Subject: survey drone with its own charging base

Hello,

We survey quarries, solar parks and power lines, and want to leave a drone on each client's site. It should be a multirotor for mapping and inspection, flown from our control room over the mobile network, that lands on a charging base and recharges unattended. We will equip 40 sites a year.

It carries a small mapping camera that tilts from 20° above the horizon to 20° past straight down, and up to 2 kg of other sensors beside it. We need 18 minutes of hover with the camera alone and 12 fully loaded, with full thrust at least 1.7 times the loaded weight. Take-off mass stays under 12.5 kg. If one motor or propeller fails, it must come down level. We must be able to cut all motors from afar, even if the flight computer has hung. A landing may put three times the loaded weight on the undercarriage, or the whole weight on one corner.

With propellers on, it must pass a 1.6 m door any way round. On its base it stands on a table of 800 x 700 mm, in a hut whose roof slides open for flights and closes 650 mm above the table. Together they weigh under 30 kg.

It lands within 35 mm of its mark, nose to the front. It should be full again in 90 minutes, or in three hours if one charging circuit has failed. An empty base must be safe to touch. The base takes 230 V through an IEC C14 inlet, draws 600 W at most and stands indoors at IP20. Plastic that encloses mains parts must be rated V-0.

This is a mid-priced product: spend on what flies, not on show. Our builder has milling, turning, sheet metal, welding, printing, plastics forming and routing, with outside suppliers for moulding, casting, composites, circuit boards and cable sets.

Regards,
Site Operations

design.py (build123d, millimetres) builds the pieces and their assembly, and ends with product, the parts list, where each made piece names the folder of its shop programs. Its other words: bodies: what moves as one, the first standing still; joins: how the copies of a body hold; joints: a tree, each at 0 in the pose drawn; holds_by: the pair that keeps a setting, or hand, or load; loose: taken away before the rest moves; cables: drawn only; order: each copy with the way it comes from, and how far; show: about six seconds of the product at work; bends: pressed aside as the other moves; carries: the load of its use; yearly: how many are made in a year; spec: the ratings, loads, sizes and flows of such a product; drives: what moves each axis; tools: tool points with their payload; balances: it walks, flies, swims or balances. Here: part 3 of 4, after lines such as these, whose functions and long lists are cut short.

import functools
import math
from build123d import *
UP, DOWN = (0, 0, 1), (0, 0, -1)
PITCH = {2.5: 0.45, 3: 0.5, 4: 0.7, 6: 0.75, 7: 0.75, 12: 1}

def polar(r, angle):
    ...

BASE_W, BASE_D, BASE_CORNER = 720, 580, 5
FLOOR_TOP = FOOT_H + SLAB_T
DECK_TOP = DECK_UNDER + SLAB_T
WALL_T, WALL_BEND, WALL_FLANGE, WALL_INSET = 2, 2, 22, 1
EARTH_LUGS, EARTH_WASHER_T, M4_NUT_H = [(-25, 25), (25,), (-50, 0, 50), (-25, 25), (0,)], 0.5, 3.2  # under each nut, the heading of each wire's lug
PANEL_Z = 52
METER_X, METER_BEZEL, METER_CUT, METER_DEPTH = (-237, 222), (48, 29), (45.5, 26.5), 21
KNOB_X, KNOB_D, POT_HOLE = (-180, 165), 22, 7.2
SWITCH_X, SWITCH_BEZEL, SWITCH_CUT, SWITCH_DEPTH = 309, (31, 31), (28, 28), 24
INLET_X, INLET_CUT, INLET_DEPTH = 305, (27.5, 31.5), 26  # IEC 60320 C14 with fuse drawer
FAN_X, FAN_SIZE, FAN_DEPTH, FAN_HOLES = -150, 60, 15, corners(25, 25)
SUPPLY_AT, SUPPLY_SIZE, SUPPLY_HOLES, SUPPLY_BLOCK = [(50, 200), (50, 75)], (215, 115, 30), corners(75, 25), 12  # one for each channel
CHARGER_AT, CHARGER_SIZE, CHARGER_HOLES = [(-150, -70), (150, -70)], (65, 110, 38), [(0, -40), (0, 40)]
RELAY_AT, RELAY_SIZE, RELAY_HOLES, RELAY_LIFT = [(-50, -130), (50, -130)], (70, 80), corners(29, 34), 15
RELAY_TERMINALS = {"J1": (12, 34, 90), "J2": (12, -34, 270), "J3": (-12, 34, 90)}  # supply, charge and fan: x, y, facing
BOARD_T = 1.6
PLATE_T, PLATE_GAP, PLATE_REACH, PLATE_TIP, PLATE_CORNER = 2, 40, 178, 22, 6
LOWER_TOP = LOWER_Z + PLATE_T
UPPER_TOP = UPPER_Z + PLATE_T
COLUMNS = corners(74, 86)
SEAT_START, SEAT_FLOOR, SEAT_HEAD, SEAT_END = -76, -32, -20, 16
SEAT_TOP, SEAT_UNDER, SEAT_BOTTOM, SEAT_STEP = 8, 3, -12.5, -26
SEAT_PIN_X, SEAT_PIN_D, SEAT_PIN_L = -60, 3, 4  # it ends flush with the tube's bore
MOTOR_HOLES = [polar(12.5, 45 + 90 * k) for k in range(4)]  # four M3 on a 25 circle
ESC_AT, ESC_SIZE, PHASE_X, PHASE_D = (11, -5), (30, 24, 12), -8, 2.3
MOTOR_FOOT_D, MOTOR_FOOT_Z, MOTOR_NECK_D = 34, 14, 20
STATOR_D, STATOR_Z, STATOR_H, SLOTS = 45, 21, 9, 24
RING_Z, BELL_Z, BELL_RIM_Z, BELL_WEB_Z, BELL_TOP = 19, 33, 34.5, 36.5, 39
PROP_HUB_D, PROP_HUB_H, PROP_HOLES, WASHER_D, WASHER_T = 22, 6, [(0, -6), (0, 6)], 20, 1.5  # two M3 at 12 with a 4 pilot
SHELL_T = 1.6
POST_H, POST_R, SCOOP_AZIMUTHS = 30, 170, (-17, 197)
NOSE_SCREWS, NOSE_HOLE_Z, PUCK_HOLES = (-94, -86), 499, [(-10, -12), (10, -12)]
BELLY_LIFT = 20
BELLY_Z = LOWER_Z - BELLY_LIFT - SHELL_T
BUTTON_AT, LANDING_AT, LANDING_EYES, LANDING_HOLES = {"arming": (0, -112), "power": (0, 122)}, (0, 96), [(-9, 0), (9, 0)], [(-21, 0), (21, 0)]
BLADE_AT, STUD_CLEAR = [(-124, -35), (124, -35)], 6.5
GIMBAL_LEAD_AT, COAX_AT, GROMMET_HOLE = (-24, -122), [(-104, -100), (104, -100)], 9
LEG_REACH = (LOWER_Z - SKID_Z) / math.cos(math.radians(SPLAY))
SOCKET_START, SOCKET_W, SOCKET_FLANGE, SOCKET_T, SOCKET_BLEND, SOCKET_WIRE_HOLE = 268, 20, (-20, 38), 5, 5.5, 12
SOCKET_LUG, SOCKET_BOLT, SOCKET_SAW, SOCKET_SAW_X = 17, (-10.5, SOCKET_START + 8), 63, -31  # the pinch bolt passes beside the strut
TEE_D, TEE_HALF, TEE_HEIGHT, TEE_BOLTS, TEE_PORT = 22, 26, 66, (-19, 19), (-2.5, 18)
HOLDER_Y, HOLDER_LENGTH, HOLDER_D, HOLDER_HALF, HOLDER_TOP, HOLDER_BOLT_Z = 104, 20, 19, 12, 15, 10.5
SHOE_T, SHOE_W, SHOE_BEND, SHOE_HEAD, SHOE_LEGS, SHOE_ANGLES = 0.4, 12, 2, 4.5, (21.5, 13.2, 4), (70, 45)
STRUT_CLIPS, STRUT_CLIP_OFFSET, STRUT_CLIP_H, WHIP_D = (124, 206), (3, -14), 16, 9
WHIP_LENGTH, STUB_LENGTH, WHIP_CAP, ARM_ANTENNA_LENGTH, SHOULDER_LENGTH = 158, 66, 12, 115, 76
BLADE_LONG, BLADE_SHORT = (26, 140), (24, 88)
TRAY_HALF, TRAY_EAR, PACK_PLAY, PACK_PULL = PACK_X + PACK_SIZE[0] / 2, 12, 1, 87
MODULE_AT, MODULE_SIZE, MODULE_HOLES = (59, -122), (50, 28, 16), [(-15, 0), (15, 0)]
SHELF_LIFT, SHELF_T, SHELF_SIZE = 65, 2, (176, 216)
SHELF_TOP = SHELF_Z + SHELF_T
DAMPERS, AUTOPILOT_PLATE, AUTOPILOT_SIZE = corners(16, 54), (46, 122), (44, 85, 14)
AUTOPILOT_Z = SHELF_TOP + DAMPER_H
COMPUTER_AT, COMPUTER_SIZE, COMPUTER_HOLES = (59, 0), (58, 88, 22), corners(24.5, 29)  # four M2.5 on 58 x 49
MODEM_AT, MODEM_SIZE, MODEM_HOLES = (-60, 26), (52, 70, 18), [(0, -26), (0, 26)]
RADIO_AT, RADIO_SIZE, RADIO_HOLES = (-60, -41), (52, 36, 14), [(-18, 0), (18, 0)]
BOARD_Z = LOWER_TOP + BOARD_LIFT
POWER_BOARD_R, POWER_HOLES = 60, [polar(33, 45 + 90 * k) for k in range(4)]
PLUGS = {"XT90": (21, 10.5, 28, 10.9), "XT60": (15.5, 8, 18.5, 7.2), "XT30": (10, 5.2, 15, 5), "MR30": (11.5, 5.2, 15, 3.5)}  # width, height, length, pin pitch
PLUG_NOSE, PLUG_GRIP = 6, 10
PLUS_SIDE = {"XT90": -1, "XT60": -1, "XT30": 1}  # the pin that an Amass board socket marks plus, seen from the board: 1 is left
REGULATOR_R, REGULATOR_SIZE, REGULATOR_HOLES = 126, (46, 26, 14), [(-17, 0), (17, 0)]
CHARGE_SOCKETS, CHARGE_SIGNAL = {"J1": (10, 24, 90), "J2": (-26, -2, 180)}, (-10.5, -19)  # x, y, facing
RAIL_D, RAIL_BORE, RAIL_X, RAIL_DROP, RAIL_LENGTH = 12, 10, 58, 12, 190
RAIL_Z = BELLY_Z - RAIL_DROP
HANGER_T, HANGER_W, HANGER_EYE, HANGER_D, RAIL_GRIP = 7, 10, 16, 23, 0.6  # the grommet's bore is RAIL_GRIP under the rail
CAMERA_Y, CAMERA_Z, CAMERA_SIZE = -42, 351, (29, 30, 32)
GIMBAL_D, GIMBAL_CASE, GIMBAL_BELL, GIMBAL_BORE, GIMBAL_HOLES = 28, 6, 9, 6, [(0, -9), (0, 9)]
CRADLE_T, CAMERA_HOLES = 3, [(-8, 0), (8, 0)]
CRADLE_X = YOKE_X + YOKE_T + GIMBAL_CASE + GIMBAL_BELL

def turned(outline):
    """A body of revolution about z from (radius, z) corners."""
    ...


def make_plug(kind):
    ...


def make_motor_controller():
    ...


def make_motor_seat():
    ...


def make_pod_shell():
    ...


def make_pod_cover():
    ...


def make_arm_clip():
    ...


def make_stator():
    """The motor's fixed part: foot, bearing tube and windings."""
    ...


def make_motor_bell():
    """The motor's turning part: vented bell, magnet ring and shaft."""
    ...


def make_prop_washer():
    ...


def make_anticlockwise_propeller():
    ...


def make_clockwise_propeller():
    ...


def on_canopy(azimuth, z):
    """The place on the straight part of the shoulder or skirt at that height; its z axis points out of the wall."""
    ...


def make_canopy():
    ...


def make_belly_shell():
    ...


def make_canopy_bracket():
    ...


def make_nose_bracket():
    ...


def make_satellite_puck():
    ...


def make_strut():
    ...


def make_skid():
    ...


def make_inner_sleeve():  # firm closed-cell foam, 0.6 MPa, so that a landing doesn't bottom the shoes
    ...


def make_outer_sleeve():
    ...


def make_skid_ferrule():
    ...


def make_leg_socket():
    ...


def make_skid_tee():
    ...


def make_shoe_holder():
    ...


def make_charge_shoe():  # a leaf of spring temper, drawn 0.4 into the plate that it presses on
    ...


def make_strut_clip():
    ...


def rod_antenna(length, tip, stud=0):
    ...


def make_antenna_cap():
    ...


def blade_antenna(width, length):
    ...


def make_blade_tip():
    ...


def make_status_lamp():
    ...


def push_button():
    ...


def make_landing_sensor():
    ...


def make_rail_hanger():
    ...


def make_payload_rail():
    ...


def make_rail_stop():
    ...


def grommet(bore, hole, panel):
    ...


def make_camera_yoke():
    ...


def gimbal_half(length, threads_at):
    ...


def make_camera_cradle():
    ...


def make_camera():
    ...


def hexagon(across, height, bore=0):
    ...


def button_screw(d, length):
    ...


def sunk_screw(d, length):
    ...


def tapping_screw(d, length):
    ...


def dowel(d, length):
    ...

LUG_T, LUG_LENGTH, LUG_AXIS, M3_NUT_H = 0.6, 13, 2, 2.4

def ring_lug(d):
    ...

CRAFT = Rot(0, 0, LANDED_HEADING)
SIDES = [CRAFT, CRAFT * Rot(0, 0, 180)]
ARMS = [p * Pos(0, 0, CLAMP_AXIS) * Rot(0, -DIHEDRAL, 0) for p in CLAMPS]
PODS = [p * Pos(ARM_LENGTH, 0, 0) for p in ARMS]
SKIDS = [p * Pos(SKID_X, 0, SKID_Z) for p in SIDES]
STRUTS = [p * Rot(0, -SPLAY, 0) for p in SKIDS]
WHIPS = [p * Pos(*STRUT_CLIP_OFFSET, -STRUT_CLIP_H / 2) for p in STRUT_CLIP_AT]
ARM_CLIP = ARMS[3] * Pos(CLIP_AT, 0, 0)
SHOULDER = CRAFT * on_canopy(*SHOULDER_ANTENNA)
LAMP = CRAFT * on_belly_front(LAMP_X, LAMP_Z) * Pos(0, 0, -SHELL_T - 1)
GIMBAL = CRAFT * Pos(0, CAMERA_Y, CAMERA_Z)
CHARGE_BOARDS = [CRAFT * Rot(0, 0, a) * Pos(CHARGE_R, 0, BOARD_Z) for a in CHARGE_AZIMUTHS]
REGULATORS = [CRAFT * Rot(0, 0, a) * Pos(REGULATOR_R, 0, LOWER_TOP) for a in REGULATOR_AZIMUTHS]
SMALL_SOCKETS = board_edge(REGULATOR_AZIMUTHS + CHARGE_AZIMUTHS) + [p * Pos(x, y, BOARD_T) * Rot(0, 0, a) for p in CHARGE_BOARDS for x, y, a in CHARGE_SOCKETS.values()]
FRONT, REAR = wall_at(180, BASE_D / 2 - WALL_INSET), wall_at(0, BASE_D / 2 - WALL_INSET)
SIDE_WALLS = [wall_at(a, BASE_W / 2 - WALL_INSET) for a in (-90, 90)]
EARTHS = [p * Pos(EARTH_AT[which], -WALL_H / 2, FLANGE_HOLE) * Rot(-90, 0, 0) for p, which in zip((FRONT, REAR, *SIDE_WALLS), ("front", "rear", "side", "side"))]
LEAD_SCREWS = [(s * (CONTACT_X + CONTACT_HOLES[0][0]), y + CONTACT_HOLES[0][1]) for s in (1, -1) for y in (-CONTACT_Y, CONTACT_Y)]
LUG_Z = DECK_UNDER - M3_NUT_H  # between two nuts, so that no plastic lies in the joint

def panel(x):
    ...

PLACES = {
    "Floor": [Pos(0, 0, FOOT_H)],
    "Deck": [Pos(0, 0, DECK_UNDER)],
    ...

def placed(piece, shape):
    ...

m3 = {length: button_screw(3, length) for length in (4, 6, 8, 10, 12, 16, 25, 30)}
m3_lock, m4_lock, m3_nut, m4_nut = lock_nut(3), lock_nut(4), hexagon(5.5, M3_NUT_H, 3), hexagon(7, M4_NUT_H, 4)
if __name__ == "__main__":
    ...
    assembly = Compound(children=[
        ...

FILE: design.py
        *placed("Collar screw", m3[12]),  # Collar screw
        *placed("Motor seat", make_motor_seat()),  # Motor seat
        *placed("Seat pin", dowel(SEAT_PIN_D, SEAT_PIN_L)),  # Seat pin
        *placed("Pod shell", make_pod_shell()),  # Pod shell
        *placed("Pod cover", make_pod_cover()),  # Pod cover
        *placed("Cover screw", m3[6]),  # Cover screw
        *placed("Pod screw", tapping_screw(2.2, 6.5)),  # Pod screw
        *placed("Motor controller", make_motor_controller()),  # Motor controller
        *placed("Pod plug", make_plug("XT30")),  # Pod plug
        *placed("Phase plug", make_plug("MR30")),  # Phase plug
        *placed("Motor screw", m3[10]),  # Motor screw
        *placed("Stator", make_stator()),  # Stator
        *placed("Motor bell", make_motor_bell()),  # Motor bell
        *placed("Clockwise propeller", make_clockwise_propeller()),  # Clockwise propeller
        *placed("Anticlockwise propeller", make_anticlockwise_propeller()),  # Anticlockwise propeller
        *placed("Propeller washer", make_prop_washer()),  # Propeller washer
        *placed("Propeller screw", m3[12]),  # Propeller screw
        *placed("Canopy", make_canopy()),  # Canopy
        *placed("Belly shell", make_belly_shell()),  # Belly shell
        *placed("Canopy bracket", make_canopy_bracket()),  # Canopy bracket
        *placed("Bracket insert", turned([(1.5, 0), (2, 0), (2, -6), (1.5, -6)])),  # Bracket insert
        *placed("Canopy screw", m3[8]),  # Canopy screw
        *placed("Nose bracket", make_nose_bracket()),  # Nose bracket
        *placed("Nose screw", tapping_screw(2.9, 9.5)),  # Nose screw
        *placed("Satellite puck", make_satellite_puck()),  # Satellite puck
        *placed("Puck screw", m3[8]),  # Puck screw
        *placed("Shoulder antenna", rod_antenna(SHOULDER_LENGTH, 8, 7)),  # Shoulder antenna
        *placed("Long blade antenna", blade_antenna(*BLADE_LONG)),  # Long blade antenna
        *placed("Short blade antenna", blade_antenna(*BLADE_SHORT)),  # Short blade antenna
        *placed("Blade tip", make_blade_tip()),  # Blade tip
        *placed("Antenna nut", hexagon(10, 3, 6)),  # Antenna nut
        *placed("Arm clip", make_arm_clip()),  # Arm clip
        *placed("Arm antenna", rod_antenna(ARM_ANTENNA_LENGTH, 4)),  # Arm antenna
        *placed("Strut clip", make_strut_clip()),  # Strut clip
        *placed("Whip antenna", rod_antenna(WHIP_LENGTH, 8)),  # Whip antenna
        *placed("Stub antenna", rod_antenna(STUB_LENGTH, 8)),  # Stub antenna
        *placed("Antenna cap", make_antenna_cap()),  # Antenna cap
        *placed("Status lamp", make_status_lamp()),  # Status lamp
        *placed("Arming button", push_button()),  # Arming button
        *placed("Power button", push_button()),  # Power button
        *placed("Button nut", hexagon(18, 6, 12)),  # Button nut
        *placed("Landing sensor", make_landing_sensor()),  # Landing sensor
        *placed("Sensor screw", m3[6]),  # Sensor screw
        *placed("Leg socket", make_leg_socket()),  # Leg socket
        *placed("Strut", make_strut()),  # Strut
        *placed("Strut screw", m3[4]),  # Strut screw
        *placed("Strut bolt", button_screw(4, 30)),  # Strut bolt
        *placed("Strut nut", m4_lock),  # Strut nut
        *placed("Skid tee", make_skid_tee()),  # Skid tee
        *placed("Skid", make_skid()),  # Skid
        *placed("Tee bolt", m3[25]),  # Tee bolt
        *placed("Tee nut", m3_lock),  # Tee nut
        *placed("Inner sleeve", make_inner_sleeve()),  # Inner sleeve
        *placed("Outer sleeve", make_outer_sleeve()),  # Outer sleeve
        *placed("Skid ferrule", make_skid_ferrule()),  # Skid ferrule
        *placed("Shoe holder", make_shoe_holder()),  # Shoe holder
        *placed("Charge shoe", make_charge_shoe()),  # Charge shoe
        *placed("Shoe lug", ring_lug(3)),  # Shoe lug
        *placed("Shoe bolt", m3[30]),  # Shoe bolt
        *placed("Shoe nut", m3_lock),  # Shoe nut
        *placed("Rail hanger", make_rail_hanger()),  # Rail hanger
        *placed("Hanger screw", m3[16]),  # Hanger screw
        *placed("Grommet", grommet(RAIL_D - RAIL_GRIP, HANGER_EYE, HANGER_W)),  # Grommet
        *placed("Plate grommet", grommet(6, GROMMET_HOLE, PLATE_T)),  # Plate grommet
        *placed("Belly grommet", grommet(6, GROMMET_HOLE, SHELL_T)),  # Belly grommet
        *placed("Payload rail", make_payload_rail()),  # Payload rail
        *placed("Rail stop", make_rail_stop()),  # Rail stop
        *placed("Stop bolt", m3[25]),  # Stop bolt
        *placed("Stop nut", m3_lock),  # Stop nut
        *placed("Camera yoke", make_camera_yoke()),  # Camera yoke
        *placed("Yoke bolt", m3[16]),  # Yoke bolt
        *placed("Yoke nut", m3_lock),  # Yoke nut
        *placed("Gimbal case", gimbal_half(GIMBAL_CASE - 0.2, 0)),  # Gimbal case
        *placed("Gimbal bell", gimbal_half(GIMBAL_BELL, GIMBAL_BELL - 4)),  # Gimbal bell
        *placed("Gimbal screw", m3[6]),  # Gimbal screw
        *placed("Camera cradle", make_camera_cradle()),  # Camera cradle
        *placed("Cradle screw", sunk_screw(3, 6)),  # Cradle screw
        *placed("Camera", make_camera()),  # Camera
        *placed("Camera screw", m3[6]),  # Camera screw
    ])


# The product


def point(place, x=0, y=0, z=0):
    return [round(v, 4) for v in (place * Pos(x, y, z)).position]


def direction(place, way=UP):
    return [round(v, 6) for v in (place * Pos(*way)).position - place.position]


def names(piece, k=0, of=1):
    """The copies of a piece, or the k-th of so many equal shares of them."""
    count = len(PLACES[piece]) // of
    return [f"{piece}-{i + 1}" for i in range(k * count, (k + 1) * count)]


def joined(first, second, how):
    """Joins each copy of the first piece to the copy of the second whose share it is."""
    a, b = (names(p) if isinstance(p, str) else p for p in (first, second))
    return [[copy, b[i * len(b) // len(a)], how] for i, copy in enumerate(a)]


def fit(piece, way=UP, travel=30, k=0, of=1):
    """Steps that bring those copies in along an axis of their own."""
    steps = {}
    for copy in names(piece, k, of):
        steps.setdefault(tuple(direction(PLACES[piece][int(copy.rpartition("-")[2]) - 1], way)), []).append(copy)
    return [{"put": copies, "from": list(way), "travel": travel} for way, copies in steps.items()]


def bring(copies, place=Location(), way=UP, travel=30):
    return {"put": [copies] if isinstance(copies, str) else copies, "from": direction(place, way), "travel": travel}


def group(name, first, *steps):
    return {"group": name, "steps": [{"put": [first] if isinstance(first, str) else first}, *[s for some in steps for s in (some if isinstance(some, list) else [some])]]}


def made(folder, material, finish, **more):
    return {"folder": folder, "material": material, "finish": finish, **more}


def bought(name, finish=None, grams=None, threads=None, **more):
    return {key: value for key, value in {"bought": name, "finish": finish, "grams": grams, "threads": threads, **more}.items() if value}


def thread(d, start, end, male=False):
    return {"male": male, "d": d, "pitch": PITCH[d], "from": list(start), "to": list(end)}


def taps(spots, d, depth, z=0):
    return [thread(d, (x, y, z), (x, y, z + depth)) for x, y in spots]


def post(d, length, stud=0):
    ends = [thread(d, (0, 0, length), (0, 0, length - 10)), thread(d, (0, 0, 0), (0, 0, -stud if stud else 10), bool(stud))]
    return bought(f"hexagon standoff M{d} x {length}" + (", male-female" if stud else ""), "#a02020 anodised aluminium", round(length * 0.02 * d, 1), ends if length >= 20 else [thread(d, (0, 0, 0), (0, 0, length))], material="aluminium 6061-T6")


def carbon(size, grams):
    return bought(f"roll-wrapped carbon fibre tube {size}", "#1c1c1e plastic", grams, material="carbon fibre")


def route(place, *spots):
    return [Vector(*point(place, *spot)) for spot in spots]


def lead(d, colour, body, *parts):
    """A cable along straight runs, with a bend of 3.3 diameters' radius at each corner."""
    spots = [spot for part in parts for spot in part]
    ways = [(b - a).normalized() for a, b in zip(spots, spots[1:])]
    through = [(spots[0], ways[0])]
    for corner, before, after in zip(spots[1:], ways, ways[1:]):
        cut = max(3.3 * d * math.tan(math.radians(before.get_angle(after) / 2)), 1.5)
        through += [(corner - before * cut, before), (corner + after * cut, after)]
    through.append((spots[-1], ways[-1]))
    return {"d": d, "finish": f"{colour} rubber", "through": [[body, [round(v, 2) for v in at], [round(v, 4) for v in way]] for at, way in through]}


POLES_OF_A_LEAD = (("red", 1), ("black", -1))
COAX = 1.8
PILOT_LOW, PILOT_HIGH = AUTOPILOT_Z + SHELF_T + 5, AUTOPILOT_Z + SHELF_T + 10  # the autopilot's two rows of sockets
MODEM_TOP, RADIO_TOP, OVERHEAD = SHELF_TOP + MODEM_SIZE[2], SHELF_TOP + RADIO_SIZE[2], SHELF_TOP + 33


def poles(kind):
    """Each lead's colour, and the side of the plug that it is soldered to."""
    return [(colour, s * PLUS_SIDE[kind]) for colour, s in POLES_OF_A_LEAD]


def power_pair(kind, d, place, onward):
    """Both leads from the back of a plug; onward gives each one's further way."""
    _, height, _, pitch = PLUGS[kind]
    return [lead(d, colour, "craft", route(place, (PLUG_GRIP, s * pitch / 2, height / 2), (PLUG_GRIP + 3 * d, s * pitch / 2, height / 2)), onward(s)) for colour, s in poles(kind)]


def arm_cables(k):
    """The supply leads have a loop at the root and the phases one round the motor's foot: the cover comes down 30 with all plugged in."""
    plug, pod, side, phases = PLACES["Arm plug"][k], PODS[k], SIDES[k in (3, 4, 5)], PLACES["Phase plug"][k]
    x, low, pins = (20, 14, -14)[k % 3], PLUGS["XT60"][1] / 2, PLUGS["MR30"][1] / 2
    between_plates = [(x, 128, 452), (52, 60, 452), (104, 0, 446)] if k % 3 == 0 else [(x, 122, 446)]

    def supply(s):
        return (route(plug, (56, s * 3.6, low), (56, s * 5, low + 24), (32, s * 6.5, low + 24), (32, s * 7.4, low), (52, s * 7.4, low)) + route(ARMS[k], (-28, s * 1.8, -3.6))
                + route(pod, (SEAT_HEAD - 1, s * 1.8, -3.6)) + route(PLACES["Pod plug"][k], (PLUG_GRIP, -s * 2.5, pins)))

    def phase(j):
        r, pin, outlet, out = 28.5 - 2.4 * j, (j - 1) * PLUGS["MR30"][3], -108 + 14 * j, PLUG_GRIP + 7.7 + 2.3 * j
        return route(phases, (PLUG_GRIP, pin, pins), (out, pin, pins), (out, pin - 12, pins + 6)) + route(
            pod, (r, 0, 1.5), (*polar(r + 1, -42), 1.5), (*polar(26.5, outlet + 4), 8), (*polar(MOTOR_FOOT_D / 2, outlet), 11))

    return [
        *power_pair("XT60", 3.4, plug, supply),
        lead(2, "grey", "craft", route(side, (x * 0.8, AUTOPILOT_SIZE[1] / 2, PILOT_LOW), (x * 0.8, 60, PILOT_LOW), (x, between_plates[0][1], PILOT_LOW), *between_plates),
             route(ARMS[k], (-36, 0, 3)), route(pod, (SEAT_START, 0, 3), (SEAT_FLOOR - 4, 0, 0), (SEAT_HEAD + 2, 0, 0), (-12, -9, -1.5), (ESC_AT[0] - ESC_SIZE[0] / 2, -9, -3))),
        *[lead(PHASE_D, "black", "craft", phase(j)) for j in range(3)],
    ]


def leg_cables(k):
    skid, strut, aft = SKIDS[k], STRUTS[k], (1, -1)[k]
    lug_x, port, inlet, outlet = HOLDER_HALF + SHOE_T + LUG_AXIS, TEE_PORT[1] - 1, SMALL_SOCKETS[4 + 2 * k], SMALL_SOCKETS[5 + 2 * k]
    height, riser = PLUGS["XT30"][1] / 2, (COAX_AT[1 - k][0], COAX_AT[1 - k][1] + COAX)

    def up_the_strut(s):
        return route(strut, (-3.2, s * aft * 36, port), (-3.2, s * aft * 1.3, port), (-3.2, s * aft * 1.3, LEG_REACH + 15)) + route(inlet, (PLUG_GRIP + 12, s * 2.5, height), (PLUG_GRIP, s * 2.5, height))

    def link(s):
        """The two plugs stand back to back, so plus crosses over minus."""
        start, end = (route(place, (PLUG_GRIP, s * 2.5, height))[0] for place in (outlet, SMALL_SOCKETS[2 + k]))
        return [start, (start + end) / 2 + Vector(0, 0, 2 * s), end]

    return [
        lead(2.5, "black", "craft", route(skid, (lug_x, aft * (LUG_LENGTH - HOLDER_Y), HOLDER_BOLT_Z), (lug_x, -aft * 80, HOLDER_BOLT_Z), (8, -aft * 62, 16)), up_the_strut(-1)),
        lead(2.5, "red", "craft", route(skid, (lug_x, aft * (HOLDER_Y + LUG_LENGTH), HOLDER_BOLT_Z), (lug_x, aft * 130, HOLDER_BOLT_Z), (33, aft * 130, 14), (33, aft * 105, 19), (2, aft * 80, 19)), up_the_strut(1)),
        *[lead(2.5, colour, "craft", link(s)) for colour, s in poles("XT30")],
        lead(COAX, "black", "craft", route(WHIPS[k], (0, 0, 0), (0, 0, -9)), route(strut, (-10.2, -4, STRUT_CLIPS[k] - 22), (-10.2, -2, STRUT_CLIPS[k] + 12), (-8, 0, STRUT_CLIPS[k] + 30),
             (-8, 0, SOCKET_START - 27), (-SOCKET_LUG - 2, 0, SOCKET_START - 4), (-13.5, 0, LEG_REACH - 17)), route(CRAFT, (aft * 112, -22, 411), (*riser, 411),
             *([(*riser, OVERHEAD + 3), (-55, -45, OVERHEAD + 3), (-55, -45, RADIO_TOP)], [(*riser, SHELF_TOP + 7), (-75, -80, SHELF_TOP + 7), (-75, -59, SHELF_TOP + 7)])[k])),
    ]

def pack_cables(k):
    """A pack's leads leave its outer side and go out with it. Its module feeds the power board and reports to the autopilot."""
    side, (x, y), top, pitch = SIDES[k], MODULE_AT, UPPER_TOP + MODULE_SIZE[2], PLUGS["XT90"][3] / 2
    high, low, face = UPPER_TOP + MODULE_SIZE[2] / 2, BOARD_Z + BOARD_T + PLUGS["XT90"][1] / 2, -AUTOPILOT_SIZE[1] / 2
    inlet, outlet, bus, signal = x + MODULE_SIZE[0] / 2 + PLUG_GRIP, x - MODULE_SIZE[0] / 2, -POWER_BOARD_R - PLUG_GRIP, (CHARGE_SIGNAL[0] - 1, CHARGE_SIGNAL[1])
    return [
        *[lead(5.5, colour, "craft", route(side, (TRAY_HALF, -72 - s * pitch, 490), (119 - s * pitch, -72 - s * pitch, 490), (119 - s * pitch, y + s * pitch, high), (inlet, y + s * pitch, high)))
          for colour, s in poles("XT90")],
        *[lead(5.5, colour, "craft", route(side, (outlet, y + s * pitch, high), (s * pitch, y + s * pitch, high), (s * pitch, y + s * pitch, low), (s * pitch, bus, low)))
          for colour, s in poles("XT90")],
        lead(2.5, "grey", "craft", route(side, (TRAY_HALF, -56, 496), (130, -56, 496), (130, -106, 496), (x + 16, y, 496), (x + 16, y, top))),
        lead(2.5, "grey", "craft", route(side, (x - 6, y, top), (x - 6, y, PILOT_HIGH), (10, -75, PILOT_HIGH), (10, face, PILOT_HIGH))),
        lead(2, "grey", "craft", route(CHARGE_BOARDS[k], (*signal, BOARD_T + 6), (*signal, 20), (6, -36, 22), (6, -36, PILOT_HIGH - BOARD_Z)), route(side, (15, -65, PILOT_HIGH), (15, face, PILOT_HIGH))),
    ]


def body_cables():
    """Whatever rises to the shelf does so at its front and rear ends, clear of the packs' way out. The canopy's two leads are 250 longer than its lift needs."""
    (left, right), face, middle = COAX_AT, -AUTOPILOT_SIZE[1] / 2, SHELF_TOP + 10
    arming, power, (module_x, module_y), module_top = BUTTON_AT["arming"], BUTTON_AT["power"], MODULE_AT, UPPER_TOP + MODULE_SIZE[2]

    def from_regulator(k, x, z):
        return route(REGULATORS[k], (x, REGULATOR_SIZE[1] / 2, 8), (x, 36, 8), (x, 36, z - LOWER_TOP))

    def to_module(k):
        return route(SIDES[k], (0, module_y, 494), (module_x - 16, module_y, 494), (module_x - 16, module_y, module_top))

    return [
        *[cable for k in range(2) for cable in power_pair("XT30", 2, SMALL_SOCKETS[k], lambda s: route(REGULATORS[k], (-REGULATOR_SIZE[0] / 2, s * 2.5, 10.2)))],
        lead(3.5, "black", "craft", from_regulator(0, 8, middle), route(CRAFT, (80, 68, middle), (80, 44, middle))),
        lead(3, "black", "craft", from_regulator(0, 3, OVERHEAD - 3), route(CRAFT, (-20, 75, OVERHEAD - 3), (-60, 57, OVERHEAD - 3), (-60, 57, MODEM_TOP))),
        lead(3, "black", "craft", from_regulator(1, 3, PILOT_HIGH), route(CRAFT, (-10, -80, PILOT_HIGH), (-10, face, PILOT_HIGH))),
        lead(2.5, "black", "craft", from_regulator(1, 8, 480),
             route(CRAFT, (-92, -119, 480), (*GIMBAL_LEAD_AT, 480), (*GIMBAL_LEAD_AT, 410), (*GIMBAL_LEAD_AT, 388), (-21, -75, 376), (-21, CAMERA_Y - 12.1, CAMERA_Z + 7))),
        lead(3, "grey", "craft", route(CRAFT, (59, -44, middle), (59, -125, middle), (4, -165, 486.5), (3, -201.5, 486.5), (3, -200.5, 412.5), (-8, -136, 392), (-21, -70, 380), (-21, CAMERA_Y - 9, CAMERA_Z + 10.7))),
        lead(2, "black", "camera", route(GIMBAL, (CRADLE_X - 1, 0, 0), (CRADLE_X + CRADLE_T, 0, 0))),
        lead(2, "grey", "craft", route(CRAFT, (14, 24, PILOT_HIGH + 1), (14, 24, OVERHEAD + 3), (60, 40, OVERHEAD + 3), (60, 40, SHELF_TOP + COMPUTER_SIZE[2]))),
        lead(2.5, "grey", "craft", route(CRAFT, (-22, -32, PILOT_HIGH), (-45, -32, PILOT_HIGH), (-45, -32, RADIO_TOP))),
        lead(3, "black", "craft", route(CRAFT, (45, 44, middle), (45, 70, middle), (-45, 78, middle), (-45, 61, middle))),
        lead(3, "black", "craft", route(CRAFT * on_canopy(-90, NOSE_HOLE_Z), (0, 0, 12.7), (0, 0, -14)),
             route(CRAFT, (-80, -152, 505), (-80, -143, 538), (75, -143, 538), (75, -125, OVERHEAD - 4), (4, -105, OVERHEAD - 4), (4, -80, PILOT_HIGH), (4, face, PILOT_HIGH))),
        lead(2.5, "black", "craft", route(LAMP, (0, 0, -4), (0, 0, -14)), route(CRAFT, (-50, -178, 476), (-32, -134, 500), (-28, -128, PILOT_HIGH), (-4, -90, PILOT_HIGH), (-4, face, PILOT_HIGH))),
        lead(2.5, "black", "craft", route(CRAFT, (*arming, BELLY_Z + 16), (*arming, PILOT_LOW), (0, face, PILOT_LOW))),
        lead(2, "red", "craft", route(CRAFT, (*power, BELLY_Z + 16)), to_module(1)),
        lead(2, "red", "craft", route(CRAFT, (6, power[1], 413), (38, power[1], 413), (38, module_y, 413), (0, module_y, 413)), to_module(0)),
        lead(2, "red", "craft", route(CRAFT, (-50, -59, SHELF_TOP + 6), (-50, -116, SHELF_TOP + 6), (module_x + 6, -116, SHELF_TOP + 6), (module_x + 6, -116, module_top))),
        lead(2, "red", "craft", route(CRAFT, (-module_x - 6, 61, SHELF_TOP + 6), (-module_x - 6, 116, SHELF_TOP + 6), (-module_x - 6, 116, module_top))),
        lead(2.5, "black", "craft", route(CRAFT, (14, 100, BELLY_Z + SHELL_T + 12), (14, 100, 428), (25, 113, 456), (25, 113, middle), (70, 84, middle), (70, 44, middle))),
        lead(COAX, "black", "craft", route(CRAFT, (*BLADE_AT[0], BELLY_Z + 7), (*BLADE_AT[0], 414), (*left, 414), (*left, OVERHEAD - 4), (-74, -82, OVERHEAD - 4), (-74, -5, OVERHEAD - 4), (-74, -5, MODEM_TOP))),
        lead(COAX, "black", "craft", route(CRAFT, (*BLADE_AT[1], BELLY_Z + 7), (*BLADE_AT[1], 414), (*right, 414), (*right, OVERHEAD), (-48, -5, OVERHEAD), (-48, -5, MODEM_TOP))),
        lead(COAX, "black", "craft", route(SHOULDER, (0, 0, -7), (0, 0, -18)),
             route(CRAFT, (150, 45, 495), (125, -40, 505), (110, -40, 545), (120, 70, 545), (100, 52, OVERHEAD), (-75, 52, OVERHEAD), (-75, 52, MODEM_TOP))),
        lead(COAX, "black", "craft", route(PLACES["Arm antenna"][0], (0, 0, 0)), route(ARM_CLIP, (-11.4, -13.7, -1.5), (-52, -13.7, -1.5)),
             route(CRAFT, (-186, 26, 480), (-160, 104, 485), (-104, 112, OVERHEAD - 5), (-82, 85, OVERHEAD - 5), (-82, -40, OVERHEAD - 5), (-82, -40, RADIO_TOP))),
    ]


def base_cables():
    def wire(d, colour, *spots):
        return lead(d, colour, "base", [Vector(*spot) for spot in spots])

    def lug(k):
        return [point(PLACES["Earth lug"][k], x, 0, LUG_AXIS) for x in (LUG_LENGTH, LUG_LENGTH + 12)]

    low, board, pins, under = FLOOR_TOP + 5, FLOOR_TOP + RELAY_LIFT + BOARD_T + 5, FLOOR_TOP + 15, LUG_Z - LUG_AXIS
    inlet, switch, back = BASE_D / 2 - WALL_INSET - INLET_DEPTH, WALL_INSET + SWITCH_DEPTH - BASE_D / 2, WALL_INSET + METER_DEPTH - BASE_D / 2
    supply, (first, second) = SUPPLY_AT[0][0] + SUPPLY_SIZE[0] / 2 + SUPPLY_BLOCK, (y for _, y in SUPPLY_AT)
    feed, out = (CHARGER_AT[0][1] + s * CHARGER_SIZE[1] / 2 for s in (1, -1))
    rear, front = (RELAY_AT[0][1] + s * (RELAY_TERMINALS["J1"][1] + 4.5) for s in (1, -1))
    fan, (lead_x, minus), (_, plus) = RELAY_AT[0][0] + RELAY_TERMINALS["J3"][0], *LEAD_SCREWS[:2]
    cables = [
        wire(2.5, "green", (INLET_X, inlet, 64), (INLET_X, 240, 64), (280, 218, 50), (248, 228, 22), *lug(2)[::-1]),
        wire(2.5, "green", *lug(3), (192, first + 42, pins), (supply, first + 42, pins)),
        wire(2.5, "green", *lug(4), (238, 215, low), (238, second + 42, 42), (195, second + 42, 42), (supply, second + 42, pins)),
        wire(2.5, "green", *lug(5), (262, 222, low), (322, 205, low), (322, -60, low), (305, -95, low), *lug(6)[::-1]),
        wire(2.5, "green", *lug(7), (299, -146, low), (299, -230, low), (100, -230, low), *lug(0)[::-1]),
        wire(2.5, "green", *lug(1), (45, -232, low), (-300, -232, low), (-300, 120, low), *lug(8)[::-1]),
    ]
    for colour, s in (("brown", 1), ("blue", -1)):
        mains = 22 + 6 * s
        cables += [wire(2.5, colour, (INLET_X + 7 * s, inlet, 52), (INLET_X + 7 * s, 240, 52), (INLET_X + 7 * s, 205, 31), (SWITCH_X + 7 * s, -210, 31),
                        (SWITCH_X + 7 * s, -245, 58), (SWITCH_X + 7 * s, switch, 58)),
                   wire(2.5, colour, (SWITCH_X + 7 * s, switch, 46), (SWITCH_X + 7 * s, -245, 46), (SWITCH_X + 7 * s, -215, 25), (SWITCH_X + 7 * s, first + mains, 25),
                        (200, first + mains, pins), (supply, first + mains, pins)),
                   wire(2.5, colour, (supply, first + mains, pins + 5), (186 + 3 * s, first + mains, pins + 5), (186 + 3 * s, second + mains, pins + 5), (supply, second + mains, pins + 5))]
    for colour, s in POLES_OF_A_LEAD:
        for (_, y), (charger, _), (relay, _), lane, z in zip(SUPPLY_AT, CHARGER_AT, RELAY_AT, (218, 196), (22, pins)):
            heavy, light, terminal, across = y - 38 + 4 * s, y - 20 + 4 * s, relay + RELAY_TERMINALS["J1"][0] + 2.5 * s, 6 - 3 * s
            cables += [wire(3, colour, (supply, heavy, pins), (lane + 3 * s, heavy, pins), (lane + 3 * s, across, z), (charger + 8 * s, across, z), (charger + 8 * s, feed, z)),
                       wire(2.5, colour, (supply, light, pins), (lane + 11 + 2 * s, light, pins), (lane + 11 + 2 * s, across, z + 14), (terminal, across, z + 14), (terminal, -60, board), (terminal, rear, board))]
        cables.append(wire(1.6, colour, (fan + 2.5 * s, rear, board), (fan + 2.5 * s, -40, board), (-95 + 2 * s, 15, board), (-95 + 2 * s, 280 + 2 * s, board), (FAN_X + FAN_SIZE / 2, 280 + 2 * s, board)))
    for s, meter, knob, (relay, _) in zip((-1, 1), METER_X, KNOB_X, RELAY_AT):
        terminal, lug_x = relay + RELAY_TERMINALS["J2"][0], s * (lead_x - LUG_LENGTH)
        cables += [
            wire(3, "red", (s * 128, out, board), (s * 128, front - 24, board), (terminal - 2.5, front - 24, board), (terminal - 2.5, front, board)),
            wire(3, "red", (terminal + 2.5, front, board), (terminal + 2.5, front - 12, board), (terminal + 2.5, front - 36, 62), (s * 194, front - 36, 62), (s * 194, plus, under - 3), (lug_x, plus, under)),
            wire(3, "black", (lug_x, minus, under), (s * 186, minus, under - 3), (meter + s * 10, -235, PANEL_Z), (meter + s * 10, back, PANEL_Z)),
            wire(3, "black", (meter - s * 10, back, PANEL_Z), (meter - s * 10, -225, PANEL_Z), (s * 160, -160, 44), (s * 160, out, 44)),
            wire(2.5, "yellow", (meter, back, 45), (meter, -215, 28), (s * 172, -160, 28), (s * 172, out, 28)),
            wire(2.5, "grey", (knob, WALL_INSET + WALL_T + 9 - BASE_D / 2, PANEL_Z), (knob, -240, PANEL_Z), (s * 145, -160, 46), (s * 145, out, 46)),
        ]
    return cables


def motor_steps(k):
    """The seat is bonded in a jig, with the motor's face square to the tube's locating hole. The pod's leads are plugged in while the cover hangs below it."""
    six = {"k": k, "of": 6}
    return [
        group(f"cover {k + 1}", names("Pod cover", **six), fit("Motor controller", UP, 10, **six), fit("Pod plug", (1, 0, 0), 7, **six), fit("Phase plug", (1, 0, 0), 7, **six)),
        group(f"arm {k + 1}", names("Motor seat", **six), fit("Arm tube", (-1, 0, 0), 50, **six), fit("Seat pin", UP, 10, **six), fit("Pod shell", UP, 35, **six),
              bring([f"Stator-{k + 1}", f"Motor bell-{k + 1}"], PODS[k], UP, 20), fit("Motor screw", UP, 30, **six), bring(f"@cover {k + 1}", PODS[k], DOWN, 20),
              fit("Cover screw", UP, 10, **six), fit("Pod screw", UP, 10, **six), fit("Root sleeve", (-1, 0, 0), 125, **six), fit("Sleeve collar", (-1, 0, 0), 120, **six),
              fit("Collar screw", UP, 20, **six), *([fit("Arm clip", (-1, 0, 0), 110), fit("Arm antenna", UP, 20)] if k == 3 else [])),
    ]


def leg_steps(k):
    two, ends = {"k": k, "of": 2}, [bring(name, CRAFT, (0, s, 0), 130) for name, s in zip(names("Shoe holder", k, 2), (-1, 1))]
    return [
        *[group(f"shoe {i + 1}", names("Charge shoe", i, 4), fit("Shoe lug", UP, 10, i, 4)) for i in (2 * k, 2 * k + 1)],
        group(f"leg {k + 1}", names("Skid", **two), fit("Skid tee", (0, 1, 0), 240, **two), fit("Tee bolt", UP, 30, **two), fit("Tee nut", UP, 10, **two),
              fit("Inner sleeve", UP, 180, **two), ends, [bring(f"@shoe {i + 1}", SKIDS[k], (1, 0, 0)) for i in (2 * k, 2 * k + 1)], fit("Shoe bolt", UP, 35, **two),
              fit("Shoe nut", UP, 10, **two), fit("Outer sleeve", UP, 90, **two), fit("Skid ferrule", UP, 12, **two), fit("Strut", UP, 45, **two),
              bring(names("Strut clip", **two), STRUTS[k], UP, 230), fit(("Whip antenna", "Stub antenna")[k], UP, 25), fit("Antenna cap", UP, 15) if k == 0 else []),
    ]


def craft_steps():
    return [
        *[step for k in range(6) for step in motor_steps(k)],
        *[step for k in range(2) for step in leg_steps(k)],
        group("power board", "Power board-1", fit("Battery socket"), fit("Arm socket"), fit("Small socket", UP, 30, 0, 2)),
        *[group(f"charge board {k + 1}", names("Charge board", k, 2), fit("Small socket", UP, 30, 2 + k, 4)) for k in range(2)],
        *[group(f"bracket {k + 1}", names("Canopy bracket", k, 4), fit("Bracket insert", UP, 10, k, 4)) for k in range(4)],
        group("top plate", "Upper plate-1", fit("Canopy post"), fit("Post screw", UP, 12), fit("Battery tray"), fit("Shelf standoff"), fit("Tray screw", UP, 12),
              fit("Power module"), fit("Module screw", UP, 12)),
        group("shelf", "Avionics shelf-1", fit("Damper"), fit("Autopilot plate"), fit("Autopilot"),
              fit("Computer"), fit("Computer screw", UP, 10), fit("Modem"), fit("Radio"), fit("Radio screw", UP, 10)),
        group("short blade", ["Short blade antenna-1", "Blade tip-1"]),
        group("belly", "Belly shell-1", fit("Belly grommet", UP, 10), fit("Long blade antenna", DOWN), bring("@short blade", CRAFT, DOWN), fit("Antenna nut", UP, 10, 0, 3), fit("Antenna nut", UP, 10, 1, 3),
              fit("Arming button", DOWN), fit("Power button", DOWN), fit("Button nut", UP, 20), fit("Landing sensor"), fit("Sensor screw", UP, 10), fit("Status lamp", DOWN, 15)),
        *[group(f"hanger {k + 1}", names("Rail hanger", k, 4), fit("Grommet", UP, 20, k, 4)) for k in range(4)],
        group("gimbal", ["Gimbal case-1", "Gimbal bell-1"], fit("Camera cradle", (1, 0, 0), 10), fit("Cradle screw", UP, 40), fit("Camera", DOWN, 35), fit("Camera screw", UP, 10)),
        group("payload", "Camera yoke-1", bring("@gimbal", CRAFT, DOWN, 40), fit("Gimbal screw", UP, 10), fit("Payload rail", (0, 1, 0), 155), fit("Yoke bolt", UP, 20), fit("Yoke nut", UP, 10),
              [bring(stop, CRAFT, (0, (-1, 1)[k % 2], 0), 30) for k, stop in enumerate(names("Rail stop"))], fit("Stop bolt", UP, 30), fit("Stop nut", UP, 10),
              [bring(f"@hanger {k + 1}", CRAFT, (0, math.copysign(1, y), 0), 25) for k, (_, y) in enumerate(COLUMNS)]),
        group("nose", "Nose bracket-1", fit("Satellite puck"), fit("Puck screw", UP, 12)),
        group("canopy", "Canopy-1", bring("@nose", CRAFT * on_canopy(-90, NOSE_HOLE_Z), UP, 40), fit("Nose screw", UP, 14), fit("Shoulder antenna", UP, 12), fit("Antenna nut", UP, 10, 2, 3)),
        group("craft", "Lower plate-1", fit("Plate grommet", UP, 10), fit("Root clamp", UP, 10), fit("Lower screw", UP, 12), fit("Leg socket", DOWN, 10), fit("Leg screw", UP, 20), fit("Socket screw", UP, 12),
              fit("Frame standoff"), fit("Belly standoff", UP, 12), fit("Board spacer"), bring("@power board"), [bring(f"@charge board {k + 1}") for k in range(2)],
              fit("Board screw", UP, 20), fit("Board nut", UP, 10), fit("Regulator"), fit("Regulator screw", UP, 12),
              [bring(f"@arm {k + 1}", ARMS[k], (1, 0, 0), 40) for k in range(6)], fit("Locating screw", UP, 12), fit("Pinch bolt", UP, 45), fit("Pinch nut", UP, 10),
              fit("Arm plug", (1, 0, 0), 7), fit("Small plug", (1, 0, 0), 7), fit("Module plug", (1, 0, 0), 7),
              bring("@top plate"), fit("Upper screw", UP, 12), fit("Column screw", UP, 12), [bring(f"@bracket {k + 1}") for k in range(4)],
              fit("Bracket screw", UP, 16), bring("@shelf"), fit("Shelf screw", UP, 12),
              bring("@belly", CRAFT, DOWN, 130), bring("@payload", CRAFT, DOWN, 30), fit("Hanger screw", UP, 20),
              [bring(f"@leg {k + 1}", STRUTS[k], DOWN, 50) for k in range(2)], fit("Strut screw", UP, 10), fit("Strut bolt", UP, 35), fit("Strut nut", UP, 15),
              fit("Clockwise propeller", UP, 15), fit("Anticlockwise propeller", UP, 15), fit("Propeller washer", UP, 10), fit("Propeller screw", UP, 20),
              [{"put": [pack], "path": [point(side, PACK_PULL), [0, 0, 100]]} for pack, side in zip(names("Battery"), SIDES)],
              {"put": names("Battery strap"), "in_place": "wound"},
              fit("Battery plug", (1, 0, 0), 10), bring("@canopy", CRAFT, UP, 150), fit("Canopy screw", UP, 12)),
    ]


def base_steps():
    def stack(k):
        first = sum(map(len, EARTH_LUGS[:k]))
        return [bring(copy, travel=16) for copy in (f"Earth washer-{k + 1}", *names("Earth lug")[first:first + len(EARTH_LUGS[k])])]

    def earthed(k):
        stacks = [*stack(1), bring("Inlet earth nut-1", travel=16), *stack(2)] if k == 1 else stack(k + (k > 1))
        return [*fit("Earth stud", DOWN, 18, k, len(EARTHS)), *stacks, *fit("Earth nut", UP, 16, k, len(EARTHS))]

    return [
        group("front", "Front wall-1", fit("Wall nut", UP, 5, 0, 2), earthed(0),
              [bring([f"Meter-{k}", f"Meter lens-{k}"], FRONT, DOWN) for k in (1, 2)], bring(["Mains switch-1", "Rocker-1"], FRONT, DOWN),
              [bring([f"Potentiometer-{k}", f"Pot shaft-{k}"], FRONT, UP) for k in (1, 2)], fit("Pot nut", UP, 20), fit("Knob", UP, 20)),
        group("rear", "Rear wall-1", fit("Wall nut", UP, 5, 1, 2), earthed(1), fit("Mains inlet"), fit("Fan"), fit("Fan screw"), fit("Fan nut", UP, 12)),
        *[group(f"side {k + 1}", names("Side wall", k, 2), fit("Side nut", UP, 5, k, 2), earthed(2 + k)) for k in range(2)],
        *[group(f"rib {k + 1}", names("Deck rib", k, 2), fit("Rib nut", UP, 5, k, 2)) for k in range(2)],
        *[group(f"relay board {k + 1}", names("Relay board", k, 2), fit("Terminal block", UP, 30, k, 2), fit("Relay standoff", DOWN, 30, k, 2), fit("Relay screw", UP, 12, k, 2)) for k in range(2)],
        *[group(f"plate {k + 1}", names("Contact plate", k, 4), fit("Terminal screw", UP, 25, k, 4)) for k in range(4)],
        group("deck", "Deck-1", [bring(f"@plate {k + 1}") for k in range(4)], fit("Deck patch"), fit("Contact screw", UP, 20), fit("Contact nut", UP, 12),
              fit("Contact lug", UP, 10), fit("Terminal nut", UP, 10)),
        {"put": ["Floor-1"]}, *fit("Foot", DOWN, 10), *fit("Supply"), *fit("Charger"), *fit("Cable saddle"),
        *[bring(f"@{name}", travel=90) for name in ("relay board 1", "relay board 2", "rib 1", "rib 2", "front", "rear")], *[bring(f"@side {k + 1}", SIDE_WALLS[k], DOWN) for k in range(2)],
        *fit("Floor screw", UP, 20), bring("@deck"), *fit("Deck screw", UP, 20),
    ]


BLACK, GLOSS, ANODISED, PRINTED, LAMINATE = "#141414 plastic", "#141414 paint", "#1a1a1c anodised aluminium", "#1b1b1b plastic", "#202022 plastic"
ALLOY, SHEET = "aluminium 6061-T6", "aluminium 5052-H32"
STANDARD = {
    "ISO7380 M3x4": ("Strut screw",), "ISO7380 M3x6": ("Radio screw", "Cover screw", "Sensor screw", "Gimbal screw", "Camera screw"),
    "ISO7380 M3x8": ("Lower screw", "Socket screw", "Upper screw", "Column screw", "Post screw", "Module screw", "Regulator screw", "Shelf screw", "Canopy screw", "Puck screw"),
    "ISO7380 M3x10": ("Motor screw", "Locating screw", "Tray screw"), "ISO7380 M3x12": ("Bracket screw", "Collar screw", "Leg screw", "Propeller screw"),
    "ISO7380 M3x16": ("Hanger screw", "Board screw", "Yoke bolt"), "ISO7380 M3x25": ("Stop bolt", "Tee bolt"), "ISO7380 M3x30": ("Shoe bolt",),
    "ISO10642 M3x20": ("Terminal screw",),  # of nickel-plated brass, which takes solder
    "ISO7380 M4x8": ("Relay screw",), "ISO7380 M4x25": ("Fan screw",), "ISO7380 M4x30": ("Strut bolt",), "ISO4762 M4x40": ("Pinch bolt",), "ISO4762 M2.5x6": ("Computer screw",),
    "ISO10642 M4x16": ("Deck screw", "Floor screw"), "ISO10642 M3x6": ("Cradle screw",), "ISO10642 M3x16": ("Contact screw",), "TAPPING 2.2x6.5": ("Pod screw",), "TAPPING 2.9x9.5": ("Nose screw",),
    "ISO10511 M3": ("Board nut", "Stop nut", "Tee nut", "Shoe nut", "Yoke nut", "Terminal nut"), "ISO10511 M4": ("Earth nut", "Strut nut"), "ISO4032 M3": ("Contact nut",), "ISO4032 M4": ("Inlet earth nut", "Fan nut", "Pinch nut"),
    "ISO4035 M6x0.75": ("Antenna nut",), "ISO4035 M12x1": ("Button nut",), "CLINCH M4": ("Wall nut", "Side nut", "Rib nut"), "STUD M4x16": ("Earth stud",),
    "INSERT M3x6": ("Bracket insert",), "ISO2338 3x4": ("Seat pin",), "FOOT 20x5": ("Foot",), "LED 5": ("Status lamp",),
}
FINISHES = {**dict.fromkeys(("Deck screw", "Floor screw", "Contact screw", "Canopy screw", "Fan screw", "Shoe bolt", "Shoe nut"), "stainless steel"), "Terminal screw": "nickel", "Status lamp": "clear"}
METER = "digital panel meter, 100 V 10 A, with shunt"
POTENTIOMETER = "potentiometer 16 mm, 10 kohm, 6 mm D shaft, with friction grease"
SWITCH = "lit double-pole rocker switch, 250 V 16 A"
MOTOR = "brushless outrunner motor, 52 mm, 24 slots, 28 poles, 22.2 V 700 W, 340 rpm/V, balanced, with its bearings and leads"
GIMBAL_MOTOR = "gimbal servo motor 2208, 12 V 8 W, with encoder, driver and slip ring"
SHORT_BLADE = "LTE blade antenna, panel mount"
STUD = [thread(6, (0, 0, 0), (0, 0, 7), True)]
BUTTON_THREAD = [thread(12, (0, 0, 0), (0, 0, 12), True)]
ON_ROTOR = ("Motor bell", "Propeller washer", "Propeller screw")
ON_CAMERA = ("Gimbal bell", "Camera cradle", "Cradle screw", "Camera", "Camera screw")
IN_THE_AIR = list(PLACES)[list(PLACES).index("Lower plate"):]
PROPELLERS = [f"{('Clockwise', 'Anticlockwise')[k % 2]} propeller-{k // 2 + 1}" for k in range(6)]


def spun(turns):
    return {f"rotor {k + 1}": 360 * turns * (-1, 1)[k % 2] for k in range(6)}


product = {
    "name": "Six-rotor mapping and inspection drone with charging base",
    "yearly": 40,
    "pieces": {
        "Floor": made("floor", "ABS V0", BLACK),
        "Deck": made("deck", "PC V0", "#12100e plastic"),
        "Front wall": made("front_wall", SHEET, "#c9ced8 paint"),
        "Rear wall": made("rear_wall", SHEET, "#c9ced8 paint"),
        "Side wall": made("side_wall", SHEET, "#c9ced8 paint"),
        "Deck rib": made("deck_rib", SHEET, "aluminium"),
        "Contact plate": made("contact_plate", "brass C260", "#1a1816 nickel"),  # dark tin-nickel plate
        "Deck patch": made("deck_patch", "rubber EPDM", "black rubber"),
        "Relay board": made("relay_board", "FR4", "green plastic"),
        "Lower plate": made("lower_plate", ALLOY, ANODISED),
        "Upper plate": made("upper_plate", ALLOY, ANODISED),
        "Avionics shelf": made("avionics_shelf", "phenolic laminate", LAMINATE),
        "Autopilot plate": made("autopilot_plate", "phenolic laminate", LAMINATE),
        "Root clamp": made("root_clamp", ALLOY, ANODISED),
        "Power board": made("power_board", "FR4", "green plastic"),
        "Charge board": made("charge_board", "FR4", "green plastic"),
        "Battery tray": made("battery_tray", "ASA", PRINTED),
        "Root sleeve": made("root_sleeve", ALLOY, ANODISED),
        "Sleeve collar": made("sleeve_collar", ALLOY, ANODISED),
        "Motor seat": made("motor_seat", ALLOY, ANODISED),
        "Pod shell": made("pod_shell", "PA6-GF30", PRINTED),
        "Pod cover": made("pod_cover", SHEET, ANODISED),
        "Propeller washer": made("prop_washer", ALLOY, ANODISED),
        "Canopy": made("canopy", "ABS", GLOSS),
        "Belly shell": made("belly_shell", "ABS", GLOSS),
        "Canopy bracket": made("canopy_bracket", "ASA", PRINTED),
        "Nose bracket": made("nose_bracket", "ASA", PRINTED),
        "Arm clip": made("arm_clip", "ASA", PRINTED),
        "Strut clip": made("strut_clip", "ASA", PRINTED),
        "Leg socket": made("leg_socket", ALLOY, ANODISED),
        "Skid tee": made("skid_tee", "ASA", PRINTED),
        "Inner sleeve": made("inner_sleeve", "foam", "#2c2c2c rubber"),
        "Outer sleeve": made("outer_sleeve", "foam", "#2c2c2c rubber"),
        "Shoe holder": made("shoe_holder", "ASA", PRINTED),
        "Charge shoe": made("charge_shoe", "phosphor bronze", "nickel", flexible=True),
        "Rail hanger": made("rail_hanger", "ASA", PRINTED),
        "Rail stop": made("rail_stop", "ASA", PRINTED),
        "Camera yoke": made("camera_yoke", "ASA", PRINTED),
        "Camera cradle": made("camera_cradle", "ASA", PRINTED),
        **{piece: bought(standard, FINISHES.get(piece)) for standard, pieces in STANDARD.items() for piece in pieces},
        "Earth lug": bought("ring terminal M4", "tin", 1, material="copper"),
        "Earth washer": bought("toothed lock washer DIN 6798 A 4.3", "stainless steel", 0.2, material="stainless steel 304"),
        "Contact lug": bought("ring terminal M3", "tin", 0.7, material="copper"),
        "Shoe lug": bought("ring terminal M3", "tin", 0.7, material="copper"),
        "Meter": bought(METER, BLACK, 20),
        "Meter lens": bought(METER, "#3a2c6e plastic", 1),
        "Potentiometer": bought(POTENTIOMETER, "zinc steel", 6, [thread(7, (0, 0, 0), (0, 0, 7), True)]),
        "Pot shaft": bought(POTENTIOMETER, "aluminium", 1.5),
        "Pot nut": bought("panel nut M7x0.75", "zinc steel", 0.7, [thread(7, (0, 0, 0), (0, 0, 2))]),
        "Knob": bought("fluted push-on knob 22 mm for a 6 mm D shaft", BLACK, 3, material="ABS"),
        "Mains switch": bought(SWITCH, BLACK, 12),
        "Rocker": bought(SWITCH, "#d8262a plastic", 2),
        "Mains inlet": bought("IEC C14 mains inlet with 5 A fuse, snap-in", BLACK, 18),
        "Fan": bought("fan 60 x 15, 12 V 1.5 W", BLACK, 35),
        "Supply": bought("enclosed power supply 230 V to 36 V 350 W, isolated output", "aluminium", 760, taps(SUPPLY_HOLES, 4, 8)),
        "Charger": bought("DC-DC charge regulator module, 36 V to 25.2 V 10 A", "aluminium", 280, taps(CHARGER_HOLES, 4, 8)),
        "Cable saddle": bought("self-adhesive wire saddle 30 x 19", "white plastic", 2, material="PA6"),
        "Relay standoff": post(4, RELAY_LIFT),
        "Terminal block": bought("screw terminal block, 2 poles, 5.08 mm, 16 A", "green plastic", 3),
        "Belly standoff": post(3, BELLY_LIFT, 8),
        "Frame standoff": post(3, PLATE_GAP),
        "Shelf standoff": post(3, SHELF_LIFT),
        "Canopy post": post(3, POST_H),
        "Board spacer": bought("nylon spacer 6 x 3.2 x 6", "white plastic", 0.2, material="PA6"),
        "Battery socket": bought("XT90 connector, board socket, 90 A", "yellow plastic", 8),
        "Battery plug": bought("XT90-S anti-spark plug, 90 A", "yellow plastic", 9),
        "Module plug": bought("XT90 plug, 90 A", "yellow plastic", 8),
        "Power module": bought("solid-state battery switch module 6S 100 A, with XT90 socket, shunt, voltage and current output, button and stop inputs", ANODISED, 55, taps(MODULE_HOLES, 3, 7)),
        "Pod plug": bought("XT30 plug, 30 A", "yellow plastic", 1.5),
        "Phase plug": bought("MR30 three-pole plug, 30 A", "yellow plastic", 1.8),
        "Arm socket": bought("XT60 connector, board socket, 60 A", "yellow plastic", 4),
        "Arm plug": bought("XT60 plug, 60 A", "yellow plastic", 4),
        "Small socket": bought("XT30 connector, board socket, 30 A", "yellow plastic", 1.5),
        "Small plug": bought("XT30 plug, 30 A", "yellow plastic", 1.5),
        "Regulator": bought("dual step-down regulator module, 5.2 V 5 A and 12 V 3 A", "aluminium", 35, taps(REGULATOR_HOLES, 3, 7)),
        "Battery": bought("lithium polymer battery 6S 22.2 V 10 Ah 25 C with protection, balancer, thermistor and data lead", "#3a1c20 plastic", 1400),
        "Battery strap": bought("hook-and-loop band 20 x 480", "black fabric", 9, material="fabric"),
        "Damper": bought("hollow ball damper 13 x 12 for 6 mm holes, 30 Shore A, 0.5 N/mm", "black rubber", 0.7, material="silicone"),
        "Autopilot": bought("autopilot module 5 V 3 W with gyroscopes, accelerometers, barometer and compass", "dark grey plastic", 60),
        "Computer": bought("single-board computer module 5 V 10 W in a finned case", ANODISED, 150, taps(COMPUTER_HOLES, 2.5, 6)),
        "Modem": bought("5G and LTE modem module 12 V 6 W in a finned case, with a switch output worked over the network", "aluminium", 95, taps(MODEM_HOLES, 3, 6)),
        "Radio": bought("telemetry and control radio module 5 V 1 W, with a switch output", "dark grey plastic", 35, taps(RADIO_HOLES, 3, 6)),
        "Arm tube": carbon("20 x 18 x 317, outer ply of glass, ground and drilled", 30),
        "Strut": carbon("14 x 12 x 282, outer ply of glass, ground and drilled", 18),  # the glass keeps the carbon off the aluminium
        "Skid": carbon("14 x 12 x 400, drilled", 25),
        "Skid ferrule": bought("flanged tube insert 10 x 12 x 10, anodised", "aluminium", 1.5, material=ALLOY),
        "Payload rail": carbon("12 x 10 x 190, drilled", 10),
        "Motor controller": bought("brushless motor controller (ESC) 6S 40 A, with XT30 and MR30 sockets", "dark grey plastic", 28),
        "Stator": bought(MOTOR, "copper", 100, taps(MOTOR_HOLES, 3, MOTOR_FOOT_Z - SEAT_TOP, SEAT_TOP)),
        "Motor bell": bought(MOTOR, ANODISED, 65, taps(PROP_HOLES, 3, BELL_Z - BELL_TOP, BELL_TOP)),
        "Clockwise propeller": bought("carbon propeller 18 x 6.1, clockwise", "#4a4744 plastic", 36, material="carbon fibre"),
        "Anticlockwise propeller": bought("carbon propeller 18 x 6.1, anticlockwise", "#4a4744 plastic", 36, material="carbon fibre"),
        "Satellite puck": bought("RTK satellite receiver with compass, 5 V 1 W", "#3c3a38 plastic", 50, taps(PUCK_HOLES, 3, 5)),
        "Shoulder antenna": bought("LTE rod antenna, panel mount", BLACK, 10, [thread(6, (0, 0, 0), (0, 0, -7), True)]),
        "Long blade antenna": bought("5G blade antenna, panel mount", BLACK, 22, STUD),
        "Short blade antenna": bought(SHORT_BLADE, "#3c3a38 plastic", 14, STUD),
        "Blade tip": bought(SHORT_BLADE, "clear", 3),
        "Arm antenna": bought("2.4 GHz rod antenna with lead", BLACK, 8),
        "Whip antenna": bought("868 MHz whip antenna with lead", BLACK, 14),
        "Stub antenna": bought("2.4 GHz stub antenna with lead", BLACK, 5),
        "Antenna cap": bought("vinyl end cap 8 mm", "#c8342c rubber", 0.5, material="rubber"),
        "Arming button": bought("push button switch 12 mm", BLACK, 5, BUTTON_THREAD),
        "Power button": bought("latching push button switch 12 mm", "#c8342c plastic", 5, BUTTON_THREAD),
        "Landing sensor": bought("downward camera and laser rangefinder module 5 V 1 W", BLACK, 20, taps(LANDING_HOLES, 3, 6)),
        "Grommet": bought("rubber grommet for a 12 mm rail, hole 16, panel 10", "black rubber", 1.6, material="rubber"),
        "Plate grommet": bought("rubber cable grommet, bore 6, hole 9, panel 2", "black rubber", 0.4, material="rubber"),
        "Belly grommet": bought("rubber cable grommet, bore 6, hole 9, panel 1.6", "black rubber", 0.3, material="rubber"),
        "Gimbal case": bought(GIMBAL_MOTOR, ANODISED, 20, taps(GIMBAL_HOLES, 3, 4)),
        "Gimbal bell": bought(GIMBAL_MOTOR, ANODISED, 22, taps(GIMBAL_HOLES, 3, -4, GIMBAL_BELL)),
        "Camera": bought("mapping camera module 12 V 3 W", "#3e3e3e plastic", 60, [thread(3, (x, CAMERA_SIZE[2] / 2, z), (x, CAMERA_SIZE[2] / 2 - 5, z)) for x, z in CAMERA_HOLES]),
    },
    "bodies": {
        "base": ["Floor-1"],
        "craft": [copy for piece in IN_THE_AIR if piece not in ON_ROTOR + ON_CAMERA for copy in names(piece) if copy not in PROPELLERS],
        **{f"rotor {k + 1}": [PROPELLERS[k], *[copy for piece in ON_ROTOR for copy in names(piece, k, 6)]] for k in range(6)},
        "camera": [copy for piece in ON_CAMERA for copy in names(piece)],
        **{f"knob {k}": [f"Knob-{k}", f"Pot shaft-{k}"] for k in (1, 2)},
        "rocker": ["Rocker-1"],
    },
    # On the craft, liquid thread locker goes only where metal clamps metal. It crazes ABS and ASA: screws through them have a nylon patch and are
    # drawn to 0.15 N m on the shells, and the panel nuts are sealed with silicone
    "joins": [
        *joined("Foot", "Floor", "glue"), *joined("Deck patch", "Deck", "glue"), *joined("Cable saddle", "Floor", "glue"),
        *joined("Terminal screw", "Contact plate", "solder"), *joined("Shoe lug", "Charge shoe", "solder"),
        *joined("Wall nut", ["Front wall-1", "Rear wall-1"], "press"), *joined("Side nut", "Side wall", "press"), *joined("Rib nut", "Deck rib", "press"),
        *joined("Earth stud", ["Front wall-1", "Rear wall-1", *names("Side wall")], "press"),
        *joined("Meter", "Front wall", "snap"), *joined("Mains switch", "Front wall", "snap"), *joined("Mains inlet", "Rear wall", "snap"),
        *joined("Knob", "Pot shaft", "press"), *joined("Terminal block", "Relay board", "solder"),
        *joined(names("Battery socket") + names("Arm socket") + names("Small socket", 0, 2), "Power board", "solder"), *joined(names("Small socket", 1, 2), "Charge board", "solder"),
        *joined("Module plug", "Battery socket", "press"), *joined("Arm plug", "Arm socket", "press"), *joined("Small plug", "Small socket", "press"),  # plugged in by hand
        *joined("Battery plug", "Power module", "press"), *joined("Pod plug", "Motor controller", "press"), *joined("Phase plug", "Motor controller", "press"),
        *joined("Autopilot", "Autopilot plate", "glue"), *joined("Motor controller", "Pod cover", "glue"),  # foam tape and heat-conducting tape
        *joined("Status lamp", "Belly shell", "glue"),
        *joined("Meter lens", "Meter", "glue"), *joined("Blade tip", "Short blade antenna", "glue"),  # these come fitted by their makers
        *joined("Root clamp", "Root sleeve", "clamp"), *joined("Sleeve collar", "Root sleeve", "clamp"),
        *joined("Motor seat", "Arm tube", "glue"), *joined("Seat pin", "Motor seat", "press"), *joined("Damper", "Avionics shelf", "snap"), *joined("Damper", "Autopilot plate", "snap"),
        *joined("Strut", "Skid tee", "glue"), *joined("Skid", "Skid tee", "glue"), *joined("Leg socket", "Strut", "clamp"),
        *joined("Bracket insert", "Canopy bracket", "press"), *[[strap, pack, "tie"] for strap in names("Battery strap") for pack in names("Battery")],  # melted in; closed by hook and loop
        ["Arm clip-1", "Root sleeve-4", "glue"], *joined("Arm antenna", "Arm clip", "glue"), *joined("Strut clip", "Strut", "glue"),
        *joined(["Whip antenna-1", "Stub antenna-1"], "Strut clip", "glue"), *joined("Antenna cap", "Whip antenna", "press"),
        *joined("Inner sleeve", "Skid", "glue"), *joined("Outer sleeve", "Skid", "glue"), *joined("Skid ferrule", "Skid", "glue"), *joined("Shoe holder", "Skid", "clamp"),
        *joined("Grommet", "Rail hanger", "snap"), *joined("Grommet", ["Payload rail-1", "Payload rail-2", "Payload rail-2", "Payload rail-1"], "press"),
        *joined("Payload rail", "Camera yoke", "clamp"), *joined("Plate grommet", "Lower plate", "snap"), *joined("Belly grommet", "Belly shell", "snap"),
    ],
    "joints": [
        {"name": "flight", "type": "slide", "on": "base", "moves": "craft", "at": [0, 0, DECK_TOP], "axis": list(UP), "range": [0, 300], "loose": True},
        *[{"name": f"rotor {k + 1}", "type": "hinge", "on": "craft", "moves": f"rotor {k + 1}", "at": point(PODS[k], z=STATOR_Z), "axis": direction(PODS[k])} for k in range(6)],
        {"name": "camera tilt", "type": "hinge", "on": "craft", "moves": "camera", "at": point(GIMBAL, CRADLE_X - GIMBAL_BELL), "axis": direction(GIMBAL, (1, 0, 0)), "range": [-30, 120]},
        *[{"name": f"current {k + 1}", "type": "hinge", "on": "base", "moves": f"knob {k + 1}", "at": point(panel(x)), "axis": [0, 1, 0], "range": [-150, 150],
           "holds_by": [f"Potentiometer-{k + 1}", f"Pot shaft-{k + 1}"]} for k, x in enumerate(KNOB_X)],
        {"name": "mains", "type": "hinge", "on": "base", "moves": "rocker", "at": point(panel(SWITCH_X)), "axis": [1, 0, 0], "range": [0, 20], "holds_by": ["Mains switch-1", "Rocker-1"]},
    ],
    # At 5800 rpm an 18 x 6.1 propeller lifts 35 N and takes 0.83 N m, or 30 A at 20.7 V: 210 N for a craft of 89 N, or 109 N with its payload.
    # It hovers at 3800 rpm and 0.35 N m (4200 rpm and 0.43 N m loaded), for 20 minutes on 80% of its 444 Wh.
    "drives": [
        *[{"joint": f"rotor {k + 1}", "by": [f"Stator-{k + 1}", f"Motor bell-{k + 1}"], "rated": 0.55, "peak": 0.85, "speed": 34800, "brake": False} for k in range(6)],
        {"joint": "camera tilt", "by": ["Gimbal case-1", "Gimbal bell-1"], "rated": 0.05, "peak": 0.1, "speed": 180, "brake": False},
    ],
    "tools": [{"on": "Payload rail-1", "at": [0, 0, RAIL_Z], "payload_kg": 2}],  # the payload hangs on both rails
    "balances": True,
    "bends": [[shoe, plate] for shoe, plate in zip(names("Charge shoe"), names("Contact plate"))],
